To: Hinge design
Subject: Kick-off, hinge for drop-down oven doors

Several oven makers we supply want a hinge for a light drop-down door. Two hinges carry each door. We need 300,000 hinges a year at no more than €3.00 each, ex works.

**The door**
- 6 kg, with its centre of gravity 230 mm from the hinge line.
- It opens to within 5° of level.
- From 30° to open, the hinge balances the door within 25%, and the door stays where it is left.
- It pulls itself shut over at least the last 4° and stays on the gasket without a separate catch.
- With 30 kg on the middle of the open door, there is no visible lasting sag.
- 20,000 openings, at up to 110 °C inside the door.

**Taking the door off**
- By hand, without tools. The hinge is blocked at 10 to 30° from shut, and one finger sets the block with no more than 20 N.

**Room and interfaces**
- The pocket in the door is 260 mm long, 45 mm wide and 25 mm deep. Its lower end is open, and there also the oven side, for 20 mm of the width.
- Distances up the door are from the hinge line: an ST3.9 × 6.5 screw through the 0.7 mm panel at 53.5 mm, an M4 screw at 207 mm, and on each side a 5 mm ledge with a locating slot for a 9 mm tongue, centred at 15.5 mm.
- The oven's receiver takes a 4 mm blade. Its flat roof is 43 mm long, 32 mm above the hinge line, and the blade hooks behind it.
- The same hinge fits the left and the right side.

**Who makes it**
We are a mid-sized appliance hardware maker with machining, welding, moulding, presswork and assembly. Regular suppliers cover castings, heat treatment, coatings, turned and headed parts, springs, plastics and standard fasteners.

Please come back with a layout, the load cases and a verdict on each point above.

The designer's answer:

**Balancing six kilos in a 25 mm pocket**

Each hinge carries half the door: 3 kg × 9.81 × 0.23 m = 6.8 N m when level, falling with the sine of the angle to nothing when upright. I need a spring whose moment follows that curve, in a pocket 25 mm deep.

A tension spring is the obvious choice. At the 590 N I end up with, in 3.4 mm wire on a 15.6 mm mean diameter, its end hooks would bend at 590 × 16 × 15.6 × 1.19 / (π × 3.4³) = 1,420 MPa, about three quarters of the wire's strength, at every opening. If a hook breaks, the door drops. So I use a compression spring with a flat tie rod through it. The rod pulls on the far end and also keeps the coil from buckling.

The arm that stays in the oven carries a crank pin 13 mm from the pivot. If the spring hung directly on that pin, its axis would swing. The pin moves 8 mm across the channel, which is about 4.6 mm at the near end of the coil. With a 19 mm coil that makes 23.6 mm, and 25.1 with a closed 1.5 mm web over it, before any clearance. So two 55 mm links pull a sliding pin along straight slots, and the spring stays on one axis. The channel is then 21.5 mm deep.

The pin travels 17 mm. The spring's lever is 5.3 mm shut, 11.3 mm at 30°, 13.2 mm at 60° and 11.6 mm open. With 19.9 N/mm the force rises from 260 N to 590 N. That gives 338 N × 11.3 mm = 3.8 N m at 30°, where the door needs 3.4, and 590 × 11.6 = 6.8 N m open. The wire's shear stress when open is 1.34 × 8 × 590 × 15.6 / (π × 3.4³) = 800 MPa. I choose oil-tempered SiCr wire, because I design for 130 °C rather than the 110 °C asked.

Balance within 13% still lets a door creep, so I want some friction. The spring's lower end rests on a plunger, a folded U whose back bears on the end of a window in the web, 10.8 mm off the spring's axis. That couple, 590 × 10.8 mm over the 32.6 mm between the plunger's eyes and the spring seat, presses the seat on the tie rod's edge with 195 N. With the greased pins I estimate 0.5 to 1.0 N m of drag, to be tested. The seat is C45 at 50 HRC, harder than the 42 HRC rod it rubs on.

**The last six degrees**

Shut, the crank alone gives 260 N × 5.3 mm = 1.4 N m, and friction may eat 1.0 of that. More lever there would spoil the balance further up. Instead the arm gets a cam, and the plunger a roller of 8 mm. From 22° down, the cam lifts roller and plunger by up to 1.3 mm against the spring, which brakes the door. Past the crest at 6° the roller runs down a closing face and adds 260 N / cos 23° × 8.7 mm = 2.5 N m. Shut, that makes 1.37 + 2.46 = 3.8 N m.

**Thirty kilos on an open door**

I size for 34 kg, to have a margin. I enter it as 176 N at the top of the channel, 222.5 mm from the pivot: 39 N m a hinge. The sliding pin meets the lower ends of both slots, so 39 N m / 11.6 mm = 3,400 N goes through the stop. With the spring's 590 N, links and pivot see 4,000 N.

A bare 5 mm rivet across the channel would bend at 2,000 N × 10.25 mm / 12.3 mm³ = 1,670 MPa, and a hardened one can't be set. So the arm turns on a hardened bush of 7.8 mm, which sees about 550 MPa, and a soft rivet clamps the walls on it. Two sleeves on the bush centre the arm. The sliding pin is 6 mm, also 42 HRC: 1,730 N at each wall, the links' sideways pull included, × 6.9 mm / 21.2 mm³ = 560 MPa. Its clip groove lies just inside one wall, where 1,730 N × 1.7 mm / 12.3 mm³ = 240 MPa is left. The walls bear 2,000 / (5 × 1.5) = 267 MPa at the pivot, which S355 takes.

**Blocking the hinge by hand**

A folded latch straddles the arm. Raised, it stops against a hump on the arm, and its nose lands on the web 2 mm beyond the arm's opening. At 17° from shut the spring and cam still push with 1.4 N m, so the nose carries 1.4 / 0.0425 = 33 N, which presses the latch harder on the hump. Folded, it passes into the channel between the links, which are therefore cranked out to 7.2 mm apart. A wave washer under its rivet holds it where it is put.

**Made by the hundred thousand**

The price decides the channel's material: plated S355 strip, since stainless costs more. It is folded in a progressive die, and a second tool pierces the pin holes and slots in line through both walls. Latch and plunger are also folded in dies. The plunger's legs flex at each swing, so their roots have a 2 mm radius.

The arm is blanked from 4 mm 16MnCr5 strip, so I keep its webs and its throat at 4 mm or more. It is case hardened 0.3 mm, and the cam stays as blanked, because grinding doesn't fit the price. Both links come from one blank, joggled opposite ways. Rivets, pins and sleeves are cold formed from wire; rivets stay soft so that they can be set. The clip (DIN 6799, size 5) and the wave washer (DIN 137 B for M4) are bought.

Assembly starts with three groups: plunger with roller; tie rod with seats and spring; arm with latch, links, bush and sleeves. The plunger goes into the channel from the open side, then the arm, then the pivot rivet is set. A guarded fixture presses the spring while the rod is laid between the links. Collars, sliding pin, clip and cross rivet follow, then grease and a torque check.

**Against the brief**

- Opening: met, 87° as drawn, up to about 90° with the pins' play taken up.
- Balance: met, at worst 13% high, at 30°, which leaves 10% for the spring's tolerance.
- Staying put: to be tested. At 30° the surplus is up to 0.4 N m against an estimated 0.5 of friction. A spring 3% too strong uses up the difference, and the seat is pressed with only 338 × 10.8 / 32.6 = 112 N there. If the door creeps, the preload must come down.
- Closing over 4°: met by calculation, as the crest lies at 6°, and at 4° 3.1 N m push against 0.5 of weight and up to 1.0 of friction. The pull is light: a pair presses the gasket with 14 to 19 N at 400 mm, which a stiff gasket may not accept. I have to ask the oven makers what theirs needs; more takes a steeper closing face. Between about 7° and 21° the door stays ajar and needs a push. That is the price of the brake.
- 30 kg: to be tested. The main sections hold at 34 kg only with hardened links: their bow, 3.7 mm off the line of pull, sees 2,000 × 3.7 / 16 + 2,000 / 12 = 630 MPa. I still expect local yielding at the notches beside the tongues, the slit's end, the pivot holes and the links' eyes. The same mass on the door's outer edge is beyond the rating. A child may climb there, so I have to test that the hinge bends but doesn't drop the door at about 30 × 9.81 × 0.46 / 2 = 68 N m, and strengthen the links if they tear. This holds up the release, and so do the washers' height, the arm's earlier stop and the slope of the receiver's roof, all below. The stop is not in the model yet.
- 20,000 openings, hot: to be tested. I watch the plunger's leg roots, which I estimate at 630 MPa, so the plunger must be hardened too.
- Block: met, at 17°, without tools.
- Finger force: to be tested. I estimate 13 to 28 N, depending on the washer's waves, so it may miss 20. The washers are therefore sorted for low waves, to a height I have to find by measuring, which adds to their price.
- Pocket: met in use, missed off the oven. The channel is 229 mm long and 40.8 over the tongues, and the arm's eye reaches 22.5 deep. As the door opens, the arm and the links' ends come out through the gap at the lower end. Off the oven with the latch folded, the arm can overrun by 9°, and the cam's nose then reaches about 27.5 mm, deeper than the pocket. The arm must meet the channel at 4° instead, which saves 36 mm × tan 5° = 3 mm; a place for that stop, clear of the latch, has to be worked out.
- Slots and upper screw: met. The tongues reach 2.9 mm into the ledges, and the M4 has a 4.5 mm hole at 207 mm.
- Lower screw: met. Through the panel it ends 5.8 mm under the web's face, and such screws may be 0.8 mm too long. With the door open, a tie rod of full width would pass at 6.2, and a long screw would rub on it. So the rod's eye is cut back by 0.8 mm, level with the collars and short of where the seat rubs. It passes at 7.0, which leaves 7.0 − 5.8 − 0.8 − 0.3 = 0.1 mm, where 0.3 is the sliding pin's play in the slots and the eye. Both edges have the cut, as the rod can be laid in either way up. Beside the pin's hole 1.4 mm is left, where the spring pulls with 590 N / (2 × 1.4 × 1.8 mm²) = 117 MPa.
- Receiver: met in size, with a 4 mm blade and a 43.8 mm flat between hook and step for the 43 mm roof. As drawn, the roof falls 5° into the oven. The buyer has to confirm that slope, or the blade must be turned to suit.
- Both sides: met, with a tongue on each wall.
- Price: not costed, so the €3.00 stays open until I have quotes. Plated strip, the unground cam, one link blank, headed pins and one hinge for both sides serve it.

design.py (build123d, millimetres) builds the pieces and their assembly, and ends with product, the parts list, where each made piece names the folder of its shop programs. Its other words: bodies: what moves as one, the first standing still; joins: how the copies of a body hold; joints: a tree, each at 0 in the pose drawn; after: joints that move first; holds_by: the pair that keeps a setting, or hand, or load; stops: copies that meet at the end of a range; loops: pins that close a linkage; followers: pushed along until they touch; springs: their two ends; order: each copy with the way it comes from, and how far; show: about six seconds of the product at work; stands: false if it is held, hung or bolted down; mounted: what a wall, door or bench holds; along: threaded on before the wire is fixed; part_of: the larger machine; carries: the load of its use; yearly: how many are made in a year; spec: the ratings, loads, sizes and flows of such a product.

FILE: design.py
"""Oven door hinge: the channel turns with the door round a hook arm that sits in the oven's frame."""
from collections import namedtuple
from math import asin, atan2, degrees, radians, sqrt, tan

from build123d import *


PLAY = 0.2  # of a pin in its punched hole, and beside a piece that turns
LEAN = 68  # between the channel and the arm's upper edge, when latched
SHUT, OPEN, OVERRUN = -17, 70, -26.4  # door angles from the latched position

# Channel: x from the pivot end, y from the web's outer face, z across the hinge
LENGTH, WIDTH, DEPTH, WALL, BEND_R = 229, 24, 21.5, 1.5, 1.5
FOOT_R, TOP_R, CUT_R = 2, 7, 2  # corners of the walls and of the cut-outs
AXIS_Y = -11.5  # of the guide slots, the spring and the cross rivet
PIVOT, CROSS_AT = Vector(6.5, -14.5), Vector(186, AXIS_Y)
OPENING_END, OPENING_W = 47, 12
WINDOW_X, WINDOW_W, WINDOW_R = (66.5, 162), 15, (1, 3)  # its lower end stops the plunger
SLOT_END = 78
SLIT_END, SLIT_Y = 11, -8.5
TAB_X, TAB_W, TAB_TOP, TAB_WINDOW_TOP = 22, 9, -14, -5.5  # locates the hinge in the door
TAB_OUT, TAB_R, RELIEF_R = 8.4, 1.25, 0.7  # no longer than the metal of its window allows
WEB_HOLES = [(60, 3.1), (196.5, 2.5)]  # x, diameter; the lower takes an ST3.9 x 6.5 screw through the door's panel
DISH_X, DISH_D, DISH_DEPTH, DISH_SLOPE, DISH_HOLE = 213.5, 15.5, 2.4, 40, 4.5  # clears an M4 screw

# Hook arm: about the pivot; the receiver's roof lies on its upper edge, between the hook and the step
ARM_T, ARM_CORNER_R = 4, 0.8
THROAT_R, THROAT_ANGLE = ARM_T / 2, 158  # one arc from the underside into the crank's eye, as wide as the strip is thick
BLADE = [(-29, 9, 40), (-62, 13, 100), (-92, 21, 2.5), (-94.5, 28, 12), (-92.5, 34.5, 2.5),
         (-88.5, 34.5, 1.5), (-86.5, 32, 1), (-41.5, 32, 1), (-40.5, 35.5, 1.5), (-23, 36.5, 2)]  # x, y, corner radius
HUMP = 14.2  # the latch's stop, over its rivet
CRANK, CRANK_ANGLE, PIVOT_EYE_R, CRANK_EYE_R, FRONT_LEAN = 13, 107, 8, 7.1, 3.5
RAMP_AT, RAMP_R, CAM_NOSE_R = Vector(-9, -15), 55.8, 1.5  # the arc on which the roller brakes the door
CAM_HEEL, CAM_SLOPE, CREST_R = Vector(-6, 38.5), 18, 6  # the face on which it pulls the door shut

# Latch: about its rivet, x along its back
LATCH_AT, LATCH_T, LATCH_R, LATCH_EYE_R = Vector(-17.5, 26.5), 1, 0.8, 5
LATCH_TOP, LATCH_BACK_X, LATCH_DROP = 11.5, (5.2, 11), 10  # folded, its back lies behind the cam
LATCH_NOSE, LATCH_BELLY, NOSE_R = Vector(25.2, 9), Vector(17.5, 3), 0.8  # the belly stiffens the nose
DIMPLE_AT, DIMPLE_D = Vector(8.5, 3.5), 1.6  # pierced through
LATCH_PLAY = 0.15  # as folded; the wave washer closes it and keeps the latch where it is put
WAVE_BORE, WAVE_D, WAVE_T, WAVE_GAP = 4.3, 9, 0.5, 0.55  # DIN 137 B for M4, 1 to 2 high when free, pressed under the rivet's far head

# Plunger: in the channel, at rest; it carries the spring's lower seat and presses the roller on the cam
PLUNGER_T, PLUNGER_R, PLUNGER_TOP, STROKE = 1.2, 1.8, -0.1, 1.3
SEAT_X, PLUNGER_FOOT = 80, -16
ROLLER_AT, ROLLER_D = Vector(48.4, -5.9), 8
LEG_ROOT_R = 2  # where the legs bend at each swing of the door; it runs into the fold and ends under the web

# Tie rod: about the sliding pin; it runs through the spring, and its slotted tail slides on the cross rivet
ROD_W, ROD_T, ROD_HEAD_X, ROD_HEAD_W, ROD_FILLET = 10.6, 1.8, (106.5, 111.5), 17, 0.5
ROD_SLOT_X = 110.5, 131.5
ROD_EYE_W, ROD_EYE_END = 9, 5.6  # cut back on both edges to clear a long lower screw; ends before the seat's place
SEAT_W, SEAT_H, SEAT_T, SEAT_R, SEAT_SLOT = 19, 16.8, 2, 3, 2.4

# Links: cranked apart, so that the latch passes between them, and bowed under the roller's rivet
LINK, LINK_W, LINK_T, JOGGLE_X, JOGGLE_ANGLE, JOGGLE_R = 55, 10, 1.5, 6, 20, 3
BOW_AT, BOW_R, BOW_W = Vector(-17, 0.3), 22, 8  # from the sliding pin

# Rivets: diameters of shank, tenon, head and set end, and the height of both ends
Rivet = namedtuple("Rivet", "shank tenon head tail high")
PIVOT_RIVET = Rivet(5, 5, 7, 7, 1.4)  # clamps both walls on the bush
CROSS_RIVET = Rivet(5.5, 4.5, 7.5, 6.5, 1.2)
LATCH_RIVET = Rivet(4, 3, 7.5, 5, 1.2)
CRANK_PIN, ROLLER_RIVET = Rivet(5.5, 4.5, 6.5, 6.5, 1.1), Rivet(3.3, 2.5, 5, 4, 1.2)
SLIDING_PIN_D, PIN_HEAD_D, PIN_HEAD_H, PIN_PROUD, PIN_CHAMFER = 6, 9, 1.5, 1, 0.4
CLIP_BORE, CLIP_D, CLIP_T, CLIP_MOUTH = 5, 11, 0.7, 4.1  # DIN 6799 size 5, inside the far wall
BUSH_D, SPACER_D, COLLAR_D = 7.8, 10.5, 9  # the hard bush bears the 4,000 N of the open stop

# Spring: pushes 260 N shut and 590 N open, which balances half of a 6 kg door
WIRE, SPRING_D, COILS, SPRING_FREE = 3.4, 19, 18, 108.5  # oil-tempered SiCr wire for the heat


def turned(vector, angle):
    return Vector(vector).rotate(Axis.Z, angle)


def polar(radius, angle):
    return turned((radius, 0), angle)


def linkage(door):
    """The crank pin and the sliding pin in the channel, at an angle of the door."""
    crank = PIVOT + polar(CRANK, CRANK_ANGLE - LEAN + door)
    return crank, Vector(crank.X + sqrt(LINK ** 2 - (AXIS_Y - crank.Y) ** 2), AXIS_Y)


def link_angle(door):
    return degrees(asin((AXIS_Y - linkage(door)[0].Y) / LINK))


def cam_lift(ramp):
    """How far the roller stands off its rest, on an arc of the cam with that centre in the channel."""
    return ramp.X + sqrt((RAMP_R + ROLLER_D / 2) ** 2 - (ROLLER_AT.Y - ramp.Y) ** 2) - ROLLER_AT.X


# Sizes that follow
INSIDE = WIDTH - 2 * WALL
WALL_RIVETS = [(PIVOT, PIVOT_RIVET), (CROSS_AT, CROSS_RIVET)]
FORK = ARM_T + 2 * PLAY
LATCH_W = ARM_T + LATCH_PLAY + 2 * LATCH_T
ROLLER_W = ARM_T + 2 * (LATCH_T + 2 * PLAY)
LINKS_APART = ROLLER_W + 2 * PLAY
JOGGLE = (LINKS_APART - FORK) / 2
PLUNGER_W = LINKS_APART + 2 * (LINK_T + PLAY + PLUNGER_T)
SPACER_L, COLLAR_L = (INSIDE - FORK) / 2, (LINKS_APART - ROD_T - PLAY) / 2
PIN_HEAD_Z, CLIP_Z, GROOVE_W = -WIDTH / 2 - PLAY, -INSIDE / 2 + PLAY, CLIP_T + 0.05
TAB_ROOT = TAB_TOP - WALL - TAB_R
CRANK_AT, SLIDER_AT = linkage(0)
SLOT_START = linkage(OPEN)[1].X - SLIDING_PIN_D / 2  # the open stop
LINK_ANGLE = link_angle(0)
NOSE_DROP = (PIVOT + turned(LATCH_AT, -LEAN)).Y - NOSE_R
LATCH_LIFT = LEAN - degrees(asin(NOSE_DROP / LATCH_NOSE.length) + atan2(LATCH_NOSE.Y, LATCH_NOSE.X))  # nose on the web
LATCH_FOLD = LATCH_LIFT + LATCH_DROP
LIFT = cam_lift(PIVOT + turned(RAMP_AT, -LEAN))
SPRING_X = SEAT_X + LIFT + SEAT_T, SLIDER_AT.X + ROD_HEAD_X[0] - SEAT_T
SPRING_FITTED = SPRING_X[1] - SPRING_X[0]


def outline(corners):
    """A face with the corners (x, y, radius)."""
    with BuildSketch() as face:
        Polygon(*[(x, y) for x, y, _ in corners], align=None)
        for x, y, radius in corners:
            if radius:
                fillet(face.vertices().sort_by_distance((x, y, 0))[0], radius)
    return face.sketch


def oblong(x0, x1, y0, y1, lower_r=0, upper_r=0):
    return outline([(x0, y0, lower_r), (x1, y0, lower_r), (x1, y1, upper_r), (x0, y1, upper_r)])


def disc(at, diameter):
    with BuildSketch() as face, Locations(at):
        Circle(diameter / 2)
    return face.sketch


def fold(side, width, thickness, radius):
    """A U of sheet whose walls have the outline side, with its back at the top."""
    box = side.bounding_box()
    inner = width / 2 - thickness
    with BuildPart() as folded:
        with BuildSketch(Plane.ZY.offset(-box.max.X)):
            add(oblong(-width / 2, width / 2, box.min.Y, box.max.Y, 0, radius + thickness))
            add(oblong(-inner, inner, box.min.Y, box.max.Y - thickness, 0, radius), mode=Mode.SUBTRACT)
        extrude(amount=box.size.X)
        extrude(side, amount=width, both=True, mode=Mode.INTERSECT)
    return folded.part


def rivet_holes(at, sizes):
    """The shank's hole in the far wall, the tenon's in the near one."""
    with BuildPart() as holes:
        extrude(disc(at, sizes.shank + PLAY), amount=WIDTH, dir=(0, 0, -1))
        extrude(disc(at, sizes.tenon + PLAY), amount=WIDTH, dir=(0, 0, 1))
    return holes.part


def spring_window():
    (x0, x1), (r0, r1), half = WINDOW_X, WINDOW_R, WINDOW_W / 2
    return outline([(x0, -half, r0), (x1, -half, r1), (x1, half, r1), (x0, half, r0)])


def web_cuts():
    """The arm's opening and the small holes, as (x, z)."""
    with BuildSketch() as cuts:
        add(oblong(-2 * CUT_R, OPENING_END, -OPENING_W / 2, OPENING_W / 2, CUT_R, CUT_R))
        add([disc((x, 0), diameter) for x, diameter in WEB_HOLES])
    return cuts.sketch


def guide_slot():
    # The lower end, which stops the open door, has the pin's radius in place of two corners
    radius = SLIDING_PIN_D / 2
    low, high = AXIS_Y - radius - PLAY, AXIS_Y + radius + PLAY
    return outline([(SLOT_START, low, radius), (SLOT_END, low, CUT_R), (SLOT_END, high, CUT_R), (SLOT_START, high, radius)])


def tab_window():
    half = TAB_W / 2 + WALL
    return oblong(TAB_X - half, TAB_X + half, TAB_ROOT, TAB_WINDOW_TOP, RELIEF_R, CUT_R)


def tab_plan(root, tip):
    return oblong(TAB_X - TAB_W / 2, TAB_X + TAB_W / 2, root, tip, 0, CUT_R / 2)


def dish(below):
    """The hollow of the dish in the web's face that lies so far below the outer one."""
    rim = DISH_D / 2 + below * tan(radians(DISH_SLOPE / 2))
    floor = rim - DISH_DEPTH / tan(radians(DISH_SLOPE))
    edge = INSIDE / 2 - BEND_R - 0.1
    with BuildPart() as hollow:
        with BuildSketch():
            add(outline([(0, -DISH_DEPTH, 0), (floor, -DISH_DEPTH, WALL + below), (rim, 0, 2 * WALL - below),
                         (edge, 0, 0), (edge, WALL / 2, 0), (0, WALL / 2, 0)]))
        revolve(axis=Axis.Y)
    return Pos(DISH_X, -below) * hollow.part


def make_channel():
    with BuildSketch() as side:
        add(outline([(0, 0, 0), (0, -DEPTH, FOOT_R), (LENGTH, -DEPTH, TOP_R), (LENGTH, 0, 0)]))
        add([guide_slot(), tab_window()], mode=Mode.SUBTRACT)
        with Locations((0, SLIT_Y)):
            SlotOverall(2 * SLIT_END, WALL, mode=Mode.SUBTRACT)
    with BuildPart() as tab:
        inner, outer, tip = INSIDE / 2, WIDTH / 2, WIDTH / 2 + TAB_OUT
        with BuildSketch(Plane.ZY.offset(-TAB_X)):
            add(outline([(inner, -DEPTH, 0), (outer, -DEPTH, 0), (outer, TAB_TOP - WALL, TAB_R),
                         (tip, TAB_TOP - WALL, 0), (tip, TAB_TOP, 0), (inner, TAB_TOP, TAB_R + WALL)]))
        extrude(amount=TAB_W / 2, both=True)
        extrude(Plane.XZ * tab_plan(inner, tip), amount=DEPTH, both=True, mode=Mode.INTERSECT)
    with BuildPart() as channel:
        add(fold(side.sketch, WIDTH, WALL, BEND_R))
        add([tab.part, tab.part.mirror(Plane.XY)])
        add(dish(WALL))
        add(dish(0), mode=Mode.SUBTRACT)
        for cut in (web_cuts(), spring_window(), disc((DISH_X, 0), DISH_HOLE)):
            extrude(Plane.XZ * cut, amount=DEPTH, both=True, mode=Mode.SUBTRACT)
        add([rivet_holes(at, sizes) for at, sizes in WALL_RIVETS], mode=Mode.SUBTRACT)
    return channel.part


def arm_front():
    """Its edge rises from the pivot's eye to the ramp, the crest and the closing face."""
    foot = polar(PIVOT_EYE_R, -FRONT_LEAN)
    with BuildSketch() as face:
        Polygon((0, 0), foot, foot + polar(RAMP_R, 90 - FRONT_LEAN), CAM_HEEL + polar(2 * CREST_R, CAM_SLOPE),
                CAM_HEEL, (0, LATCH_AT.Y), align=None)
        add(disc(RAMP_AT, 2 * RAMP_R), mode=Mode.INTERSECT)
        crest, nose = face.edges().filter_by(GeomType.CIRCLE)[0].vertices().sort_by(Axis.X)
        for corner, radius in ((crest, CREST_R), (nose, CAM_NOSE_R), (CAM_HEEL, ARM_CORNER_R)):
            fillet(face.vertices().sort_by_distance(Vector(corner))[0], radius)
    return face.sketch


def make_hook_arm():
    crank = polar(CRANK, CRANK_ANGLE)
    throat = crank + polar(CRANK_EYE_R + THROAT_R, THROAT_ANGLE)
    underside = throat - Vector(BLADE[0][:2])
    root = throat + THROAT_R * turned(underside.normalized(), 90 + degrees(asin(THROAT_R / underside.length)))
    hump = LATCH_AT + turned((LATCH_BACK_X[0], HUMP), LATCH_LIFT)
    seat = Axis(LATCH_AT + turned((0, LATCH_TOP - LATCH_T - LATCH_R), -LATCH_DROP), polar(1, -LATCH_DROP))  # of the folded latch
    hump_foot = seat.intersect(Axis(hump, polar(1, LATCH_LIFT - 90)))
    cam_foot = seat.intersect(Axis(CAM_HEEL, Vector(0, LATCH_AT.Y) - CAM_HEEL))
    with BuildPart() as arm:
        with BuildSketch() as plan:
            add([disc((0, 0), 2 * PIVOT_EYE_R), disc(crank, 2 * CRANK_EYE_R)])
            make_hull()
            blade = outline([*BLADE, (hump.X, hump.Y, ARM_CORNER_R), (hump_foot.X, hump_foot.Y, ARM_CORNER_R),
                             (cam_foot.X, cam_foot.Y, 0), (PIVOT_EYE_R, LATCH_AT.Y, 0), (PIVOT_EYE_R / 2, 0, 0),
                             *[(at.X, at.Y, 0) for at in (crank, throat, root)]])
            add([arm_front(), blade])
            add(disc(throat, 2 * THROAT_R), mode=Mode.SUBTRACT)
            fillet(plan.vertices().sort_by_distance(cam_foot)[0], ARM_CORNER_R)
            for at, pin in (((0, 0), BUSH_D), (crank, CRANK_PIN.shank), (LATCH_AT, LATCH_RIVET.shank)):
                add(disc(at, pin + PLAY), mode=Mode.SUBTRACT)
        extrude(amount=ARM_T / 2, both=True)
    return arm.part


def make_latch():
    with BuildSketch() as side:
        Circle(LATCH_EYE_R)
        add([disc(at, 2 * NOSE_R) for at in (LATCH_NOSE, LATCH_BELLY)])
        add(oblong(*LATCH_BACK_X, 0, LATCH_TOP - LATCH_T - LATCH_R))
        make_hull()
        add(oblong(*LATCH_BACK_X, LATCH_NOSE.Y, LATCH_TOP))
        add(disc(DIMPLE_AT, DIMPLE_D), mode=Mode.SUBTRACT)
    with BuildPart() as latch:
        add(fold(side.sketch, LATCH_W, LATCH_T, LATCH_R))
        add(rivet_holes((0, 0), LATCH_RIVET), mode=Mode.SUBTRACT)
    return latch.part


def make_plunger():
    """Its back lies in the web's window and over the spring's seat; its legs pass over the sliding pin, and their eyes slide on the web."""
    front, rear, seat_top = WINDOW_X[0], SEAT_X + SEAT_T, AXIS_Y + SEAT_H / 2
    room, corner = SLIDING_PIN_D / 2 + 2 * PLAY, PLUNGER_T / 2
    foot = linkage(OVERRUN)[1].X + room
    with BuildSketch() as side:
        add(outline([(ROLLER_AT.X, AXIS_Y + room, 0), (foot, AXIS_Y + room, room), (foot, PLUNGER_FOOT, corner),
                     (SEAT_X, PLUNGER_FOOT, corner), (SEAT_X, seat_top, 0), (rear, seat_top, 0), (rear, PLUNGER_TOP, 0),
                     (front, PLUNGER_TOP, 0), (front, -WALL - PLAY - LEG_ROOT_R, LEG_ROOT_R), (ROLLER_AT.X, seat_top, 0)]))
    with BuildPart() as plunger:
        add(fold(side.sketch, PLUNGER_W, PLUNGER_T, PLUNGER_R))
        with Locations(ROLLER_AT), Locations(*[(0, 0, sign * (PLUNGER_W - PLUNGER_T) / 2) for sign in (-1, 1)]):
            Cylinder(-WALL - ROLLER_AT.Y, PLUNGER_T)
        add(rivet_holes(ROLLER_AT, ROLLER_RIVET), mode=Mode.SUBTRACT)
    return plunger.part


def make_tie_rod():
    with BuildPart() as rod:
        with BuildSketch() as plan:
            with Locations((ROD_SLOT_X[1] / 2, 0)):
                SlotCenterToCenter(ROD_SLOT_X[1], ROD_W)
            add(oblong(*ROD_HEAD_X, -ROD_HEAD_W / 2, ROD_HEAD_W / 2))
            corners = plan.vertices().filter_by_position(Axis.X, *ROD_HEAD_X)
            fillet(corners, ROD_FILLET)
            add([oblong(-ROD_W, ROD_EYE_END, ROD_EYE_W / 2, ROD_W, ROD_FILLET, 0),
                 oblong(-ROD_W, ROD_EYE_END, -ROD_W, -ROD_EYE_W / 2, 0, ROD_FILLET)], mode=Mode.SUBTRACT)
            Circle((SLIDING_PIN_D + PLAY) / 2, mode=Mode.SUBTRACT)
            with Locations((sum(ROD_SLOT_X) / 2, 0)):
                SlotCenterToCenter(ROD_SLOT_X[1] - ROD_SLOT_X[0], CROSS_RIVET.shank + 2 * PLAY, mode=Mode.SUBTRACT)
        extrude(amount=ROD_T / 2, both=True)
    return rod.part


def make_spring_seat():
    """Greased, the lower seat rubs on the tie rod's edge, and is the brake that holds the door where it is left."""
    with BuildPart() as seat:
        with BuildSketch():
            RectangleRounded(SEAT_W, SEAT_H, SEAT_R)
            Rectangle(SEAT_SLOT, ROD_W + PLAY, mode=Mode.SUBTRACT)
        extrude(amount=SEAT_T)
    return seat.part


def link_plan(length):
    bow = Vector(length, 0) + BOW_AT
    with BuildSketch() as plan:
        add([disc(at, LINK_W) for at in ((0, 0), (length, 0), bow + (0, LINK_W / 2 - BOW_W))])
        make_hull()
        add([disc((0, 0), CRANK_PIN.tenon + PLAY), disc((length, 0), SLIDING_PIN_D + PLAY),
             disc(bow + (0, BOW_R), 2 * BOW_R)], mode=Mode.SUBTRACT)
    return plan.sketch


def make_link():
    ramp_end = JOGGLE_X + JOGGLE / tan(radians(JOGGLE_ANGLE))
    skew, outer_r = LINK_T * tan(radians(JOGGLE_ANGLE / 2)), JOGGLE_R + LINK_T
    with BuildPart() as link:
        with BuildSketch(Plane.XZ):
            add(outline([(-LINK_W, 0, 0), (JOGGLE_X + skew, 0, outer_r), (ramp_end + skew, JOGGLE, JOGGLE_R),
                         (LINK + LINK_W, JOGGLE, 0), (LINK + LINK_W, JOGGLE + LINK_T, 0),
                         (ramp_end, JOGGLE + LINK_T, outer_r), (JOGGLE_X, LINK_T, JOGGLE_R), (-LINK_W, LINK_T, 0)]))
        extrude(amount=LINK_W, both=True)
        extrude(link_plan(LINK), amount=LINK_W, both=True, mode=Mode.INTERSECT)
    return link.part


def make_far_link():
    return make_link().mirror(Plane.XY)


def rivet(sizes, grip, near_wall, far_wall=0):
    """A rivet as set; it has a tenon in each wall that is given."""
    shank, tenon, head, tail, high = sizes
    with BuildPart() as part:
        Cylinder(tenon / 2, grip)
        with Locations((0, 0, (far_wall - near_wall) / 2)):
            Cylinder(shank / 2, grip - near_wall - far_wall)
        for side, diameter in ((-1, head), (1, tail)):
            with Locations((0, 0, side * (grip + high) / 2)):
                Cylinder(diameter / 2, high)
        rims = part.edges().filter_by(GeomType.CIRCLE).sort_by(Axis.Z)
        fillet([rims[0], rims[-1]], high / 2)
    return part.part


def sleeve(outside, bore, length):
    with BuildPart() as part:
        Cylinder(outside / 2, length, align=(Align.CENTER, Align.CENTER, Align.MIN))
        Hole(bore / 2)
    return part.part


def make_pivot_rivet():
    return rivet(PIVOT_RIVET, WIDTH, WALL)


def make_cross_rivet():
    return rivet(CROSS_RIVET, WIDTH, WALL)


def make_latch_rivet():
    return rivet(LATCH_RIVET, LATCH_W + WAVE_GAP, LATCH_T)


def make_roller_rivet():
    return rivet(ROLLER_RIVET, PLUNGER_W, PLUNGER_T)


def make_crank_pin():
    return rivet(CRANK_PIN, FORK + 2 * LINK_T, LINK_T, LINK_T)


def make_sliding_pin():
    upward = (Align.CENTER, Align.CENTER, Align.MIN)
    with BuildPart() as pin:
        with Locations((0, 0, PIN_HEAD_Z - PIN_HEAD_H)):
            Cylinder(PIN_HEAD_D / 2, PIN_HEAD_H, align=upward)
        with Locations((0, 0, PIN_HEAD_Z)):
            Cylinder(SLIDING_PIN_D / 2, WIDTH + PLAY + PIN_PROUD, align=upward)
        rims = pin.edges().filter_by(GeomType.CIRCLE).sort_by(Axis.Z)
        chamfer([rims[0], rims[-1]], PIN_CHAMFER)
        with Locations((0, 0, CLIP_Z)):
            add(sleeve(CLIP_D, CLIP_BORE, GROOVE_W), mode=Mode.SUBTRACT)
    return pin.part

def make_clip():
    with BuildPart() as clip:
        add(sleeve(CLIP_D, CLIP_BORE, CLIP_T))
        Box(CLIP_D, CLIP_MOUTH, CLIP_T, align=(Align.MIN, Align.CENTER, Align.MIN), mode=Mode.SUBTRACT)
    return clip.part


def make_wave_washer():
    return sleeve(WAVE_D, WAVE_BORE, WAVE_T)  # pressed flat


def make_pivot_bush():
    return sleeve(BUSH_D, PIVOT_RIVET.shank + PLAY, INSIDE)


def make_spacer():
    return sleeve(SPACER_D, BUSH_D + PLAY, SPACER_L)


def make_collar():
    return sleeve(COLLAR_D, SLIDING_PIN_D + PLAY, COLLAR_L)


def make_roller():
    return sleeve(ROLLER_D, ROLLER_RIVET.shank + PLAY, ROLLER_W)


def make_spring():
    return sleeve(SPRING_D, SPRING_D - 2 * WIRE, SPRING_FITTED)


# Places: the arm as in the oven, where the shut door is upright; the door held ajar by the latch
OVEN = Pos(0, 0, PIVOT_EYE_R) * Rot(90, 0, 0) * Rot(0, 0, 90 + SHUT - LEAN)
DOOR = OVEN * Rot(0, 0, LEAN) * Pos(-PIVOT)
LATCH = OVEN * Pos(LATCH_AT) * Rot(0, 0, LATCH_LIFT)

LINKS = DOOR * Pos(CRANK_AT) * Rot(0, 0, LINK_ANGLE)
ROD = DOOR * Pos(SLIDER_AT)
PLUNGER = DOOR * Pos(LIFT, 0)
SPRING = DOOR * Pos(SPRING_X[0], AXIS_Y) * Rot(0, 90, 0)

if __name__ == "__main__":
    spacer, collar, seat = make_spacer(), make_collar(), make_spring_seat()
    sides = [Rot(0, 0, 0), Rot(180, 0, 0)]
    assembly = Compound(children=[
        OVEN * make_hook_arm(),  # Hook arm
        DOOR * make_channel(),  # Channel
        LATCH * make_latch(),  # Latch
        LATCH * Pos(0, 0, -WAVE_GAP / 2) * make_latch_rivet(),  # Latch rivet
        LATCH * Pos(0, 0, -LATCH_W / 2 - WAVE_T) * make_wave_washer(),  # Wave washer
        DOOR * Pos(PIVOT) * make_pivot_rivet(),  # Pivot rivet
        OVEN * Pos(0, 0, -INSIDE / 2) * make_pivot_bush(),  # Pivot bush
        DOOR * Pos(CROSS_AT) * make_cross_rivet(),  # Cross rivet
        *[OVEN * side * Pos(0, 0, FORK / 2) * spacer for side in sides],  # Spacer
        LINKS * Pos(0, 0, FORK / 2) * make_link(),  # Link
        LINKS * Pos(0, 0, -FORK / 2) * make_far_link(),  # Far link
        LINKS * make_crank_pin(),  # Crank pin
        ROD * make_tie_rod(),  # Tie rod
        ROD * make_sliding_pin(),  # Sliding pin
        *[ROD * side * Pos(0, 0, ROD_T / 2) * collar for side in sides],  # Collar
        ROD * Pos(0, 0, CLIP_Z) * Rot(0, 0, 90) * make_clip(),  # Clip
        PLUNGER * make_plunger(),  # Plunger
        PLUNGER * Pos(ROLLER_AT) * Pos(0, 0, -ROLLER_W / 2) * make_roller(),  # Roller
        PLUNGER * Pos(ROLLER_AT) * make_roller_rivet(),  # Roller rivet
        *[SPRING * Pos(0, 0, z) * seat for z in (-SEAT_T, SPRING_FITTED)],  # Spring seat
        SPRING * make_spring(),  # Spring
    ])


def point(place, at=(0, 0)):
    return list((place * Pos(Vector(at))).position)


def way(place, direction):
    return list((place * Pos(Vector(direction))).position - place.position)


def piece(name, material, finish, **more):
    return {name: {"folder": name.lower().replace(" ", "_"), "material": material, "finish": finish, **more}}


NEAR, FAR, OPEN_SIDE, UP, DOWN = [0, -1, 0], [0, 1, 0], way(DOOR, (0, -1)), way(DOOR, (1, 0)), way(DOOR, (-1, 0))
CASE_STEEL, BOLT_STEEL, SOFT_STEEL = "case-hardening steel 16MnCr5", "bolt steel 23MnB4", "cold-heading steel C10C"
ZINC, BLACK = "zinc steel", "blackened steel"

product = {
    "name": "Oven door hinge",
    "yearly": 300000,
    "part_of": "oven",
    "stands": False,
    "mounted": ["Hook arm-1"],  # it hooks into the oven's receiver and lifts out with the door
    "pieces": {
        **piece("Hook arm", CASE_STEEL, ZINC),
        **piece("Channel", "structural steel S355", ZINC),
        **piece("Latch", "structural steel S355", ZINC),
        **piece("Link", "steel C45", BLACK),
        **piece("Far link", "steel C45", BLACK),
        **piece("Plunger", "steel C45", ZINC),
        **piece("Tie rod", "steel C45", BLACK),
        **piece("Spring seat", "steel C45", BLACK),
        **piece("Latch rivet", SOFT_STEEL, BLACK, set=True),
        **piece("Pivot rivet", BOLT_STEEL, BLACK, set=True),
        **piece("Cross rivet", SOFT_STEEL, BLACK, set=True),
        **piece("Roller rivet", BOLT_STEEL, BLACK, set=True),
        **piece("Crank pin", BOLT_STEEL, BLACK, set=True),
        **piece("Sliding pin", BOLT_STEEL, BLACK),
        **piece("Pivot bush", BOLT_STEEL, BLACK),
        **piece("Roller", CASE_STEEL, BLACK),
        **piece("Spacer", SOFT_STEEL, BLACK),
        **piece("Collar", SOFT_STEEL, BLACK),
        **piece("Spring", "spring steel", BLACK),
        "Clip": {"bought": "DIN6799 5"},
        "Wave washer": {"bought": "DIN137 M4"},
    },
    "bodies": {  # the spacers, the collars and the sliding pin with its clip are free to turn
        "arm": ["Hook arm-1"],
        "door": ["Channel-1", "Pivot rivet-1", "Pivot bush-1", "Cross rivet-1", "Spacer-1", "Spacer-2"],
        "latch": ["Latch-1", "Latch rivet-1", "Wave washer-1"],
        "links": ["Link-1", "Far link-1", "Crank pin-1"],
        "tie rod": ["Tie rod-1", "Sliding pin-1", "Clip-1", "Collar-1", "Collar-2", "Spring seat-2"],
        "plunger": ["Plunger-1", "Roller rivet-1", "Spring seat-1", "Spring-1"],
        "roller": ["Roller-1"],
    },
    "joins": [
        ["Latch rivet-1", "Latch-1", "stake"],
        ["Roller rivet-1", "Plunger-1", "stake"],
        *[[name, "Channel-1", "stake"] for name in ("Pivot rivet-1", "Cross rivet-1")],
        *[["Crank pin-1", name, "stake"] for name in ("Link-1", "Far link-1")],
    ],
    "joints": [  # all but the latch run in heat-resistant grease
        {"name": "door", "type": "hinge", "on": "arm", "moves": "door", "at": point(OVEN), "axis": FAR,
         "range": [OVERRUN, OPEN], "after": {"latch": LATCH_FOLD}},  # on the oven, the gasket stops it at SHUT
        {"name": "latch", "type": "hinge", "on": "arm", "moves": "latch", "at": point(LATCH), "axis": FAR,
         "range": [0, LATCH_FOLD], "after": {"door": OPEN}, "holds_by": ["Latch-1", "Hook arm-1"]},  # from raised to folded
        # The door takes the crank and the tie rod's eye from end to end of their ranges, and the cam lifts the plunger
        {"name": "crank", "type": "hinge", "on": "arm", "moves": "links", "at": point(LINKS), "axis": FAR,
         "range": [door + LINK_ANGLE - link_angle(door) for door in (OVERRUN, OPEN)]},
        {"name": "eye", "type": "hinge", "on": "links", "moves": "tie rod", "at": point(ROD), "axis": NEAR,
         "range": [LINK_ANGLE - link_angle(door) for door in (OVERRUN, 90 + LEAN - CRANK_ANGLE)]},
        {"name": "plunger", "type": "slide", "on": "door", "moves": "plunger", "at": point(PLUNGER, ROLLER_AT), "axis": UP,
         "range": [-LIFT, STROKE - LIFT]},
        {"name": "roller", "type": "hinge", "on": "plunger", "moves": "roller", "at": point(PLUNGER, ROLLER_AT), "axis": FAR},
    ],
    "loops": [
        {"type": "slot", "between": ["door", "tie rod"], "at": point(ROD), "axis": FAR, "along": UP},
        {"type": "slot", "between": ["tie rod", "door"], "at": point(DOOR, CROSS_AT), "axis": FAR, "along": UP},
    ],
    "followers": [{"joint": "plunger", "between": ["Roller-1", "Hook arm-1"], "toward": -1}],
    "stops": [
        {"joint": "door", "at": OPEN, "between": ["Sliding pin-1", "Channel-1"]},
        {"joint": "door", "at": OVERRUN, "between": ["Hook arm-1", "Channel-1"]},
        {"joint": "plunger", "at": -LIFT, "between": ["Plunger-1", "Channel-1"]},
        {"joint": "latch", "at": 0, "between": ["Latch-1", "Hook arm-1"]},
        {"joint": "latch", "at": LATCH_FOLD, "between": ["Latch-1", "Hook arm-1"]},
    ],
    "springs": [{"copy": "Spring-1", "from": ["plunger", point(SPRING)], "to": ["tie rod", point(SPRING, (0, 0, SPRING_FITTED))]}],
    "order": [
        {"group": "plunger", "steps": [
            {"put": ["Plunger-1"]},
            {"put": ["Roller-1"], "from": OPEN_SIDE, "travel": 20},
            {"put": ["Roller rivet-1"], "from": FAR, "travel": 20}]},
        {"group": "rod", "steps": [
            {"put": ["Tie rod-1"]},
            *[{"put": [name], "from": DOWN, "travel": 120} for name in ("Spring seat-2", "Spring-1", "Spring seat-1")]]},
        {"group": "linkage", "steps": [
            {"put": ["Hook arm-1"]},
            {"put": ["Latch-1"], "from": way(LATCH, (0, 1)), "travel": 30},
            {"put": ["Wave washer-1"], "from": FAR, "travel": 20},
            {"put": ["Latch rivet-1", "Crank pin-1"], "from": FAR, "travel": 20},
            {"put": ["Link-1", "Pivot bush-1"], "from": NEAR, "travel": 25},
            {"put": ["Spacer-1"], "from": NEAR, "travel": 20},
            {"put": ["Far link-1", "Spacer-2"], "from": FAR, "travel": 20}]},
        {"put": ["Channel-1"]},
        {"put": ["@plunger"], "from": OPEN_SIDE, "travel": 25},
        {"put": ["@linkage"], "path": [way(DOOR, move) for move in ((-10, 0), (0, -3), (-90, 0))]},
        {"put": ["Pivot rivet-1"], "from": FAR, "travel": 35},
        {"put": ["@rod"], "from": OPEN_SIDE, "travel": 25},  # a fixture holds the spring pressed
        {"put": ["Collar-1", "Collar-2"], "from": OPEN_SIDE, "travel": 25},
        {"put": ["Sliding pin-1"], "from": FAR, "travel": 35},
        {"put": ["Clip-1"], "from": OPEN_SIDE, "travel": 25},
        {"put": ["Cross rivet-1"], "from": FAR, "travel": 35},
    ],
    "carries": [{"on": ["Channel-1"], "newtons": 30}],  # half of the door
    "spec": {
        "celsius": [0, 130],
        "loads": [{"on": "Channel-1", "newtons": 176, "way": OPEN_SIDE, "at": point(DOOR, (LENGTH, 0))}],  # half of 34 kg on the middle of the open door
    },
    "show": [
        {"move": {"door": OPEN}, "seconds": 1.2},
        {"move": {"latch": LATCH_FOLD}, "seconds": 0.6},
        {"move": {"door": SHUT}, "seconds": 1.6},
        {"move": {"door": OPEN}, "seconds": 1.4},
        {"move": {"latch": 0}, "seconds": 0.5},
        {"move": {"door": 0}, "seconds": 1},
    ],
}
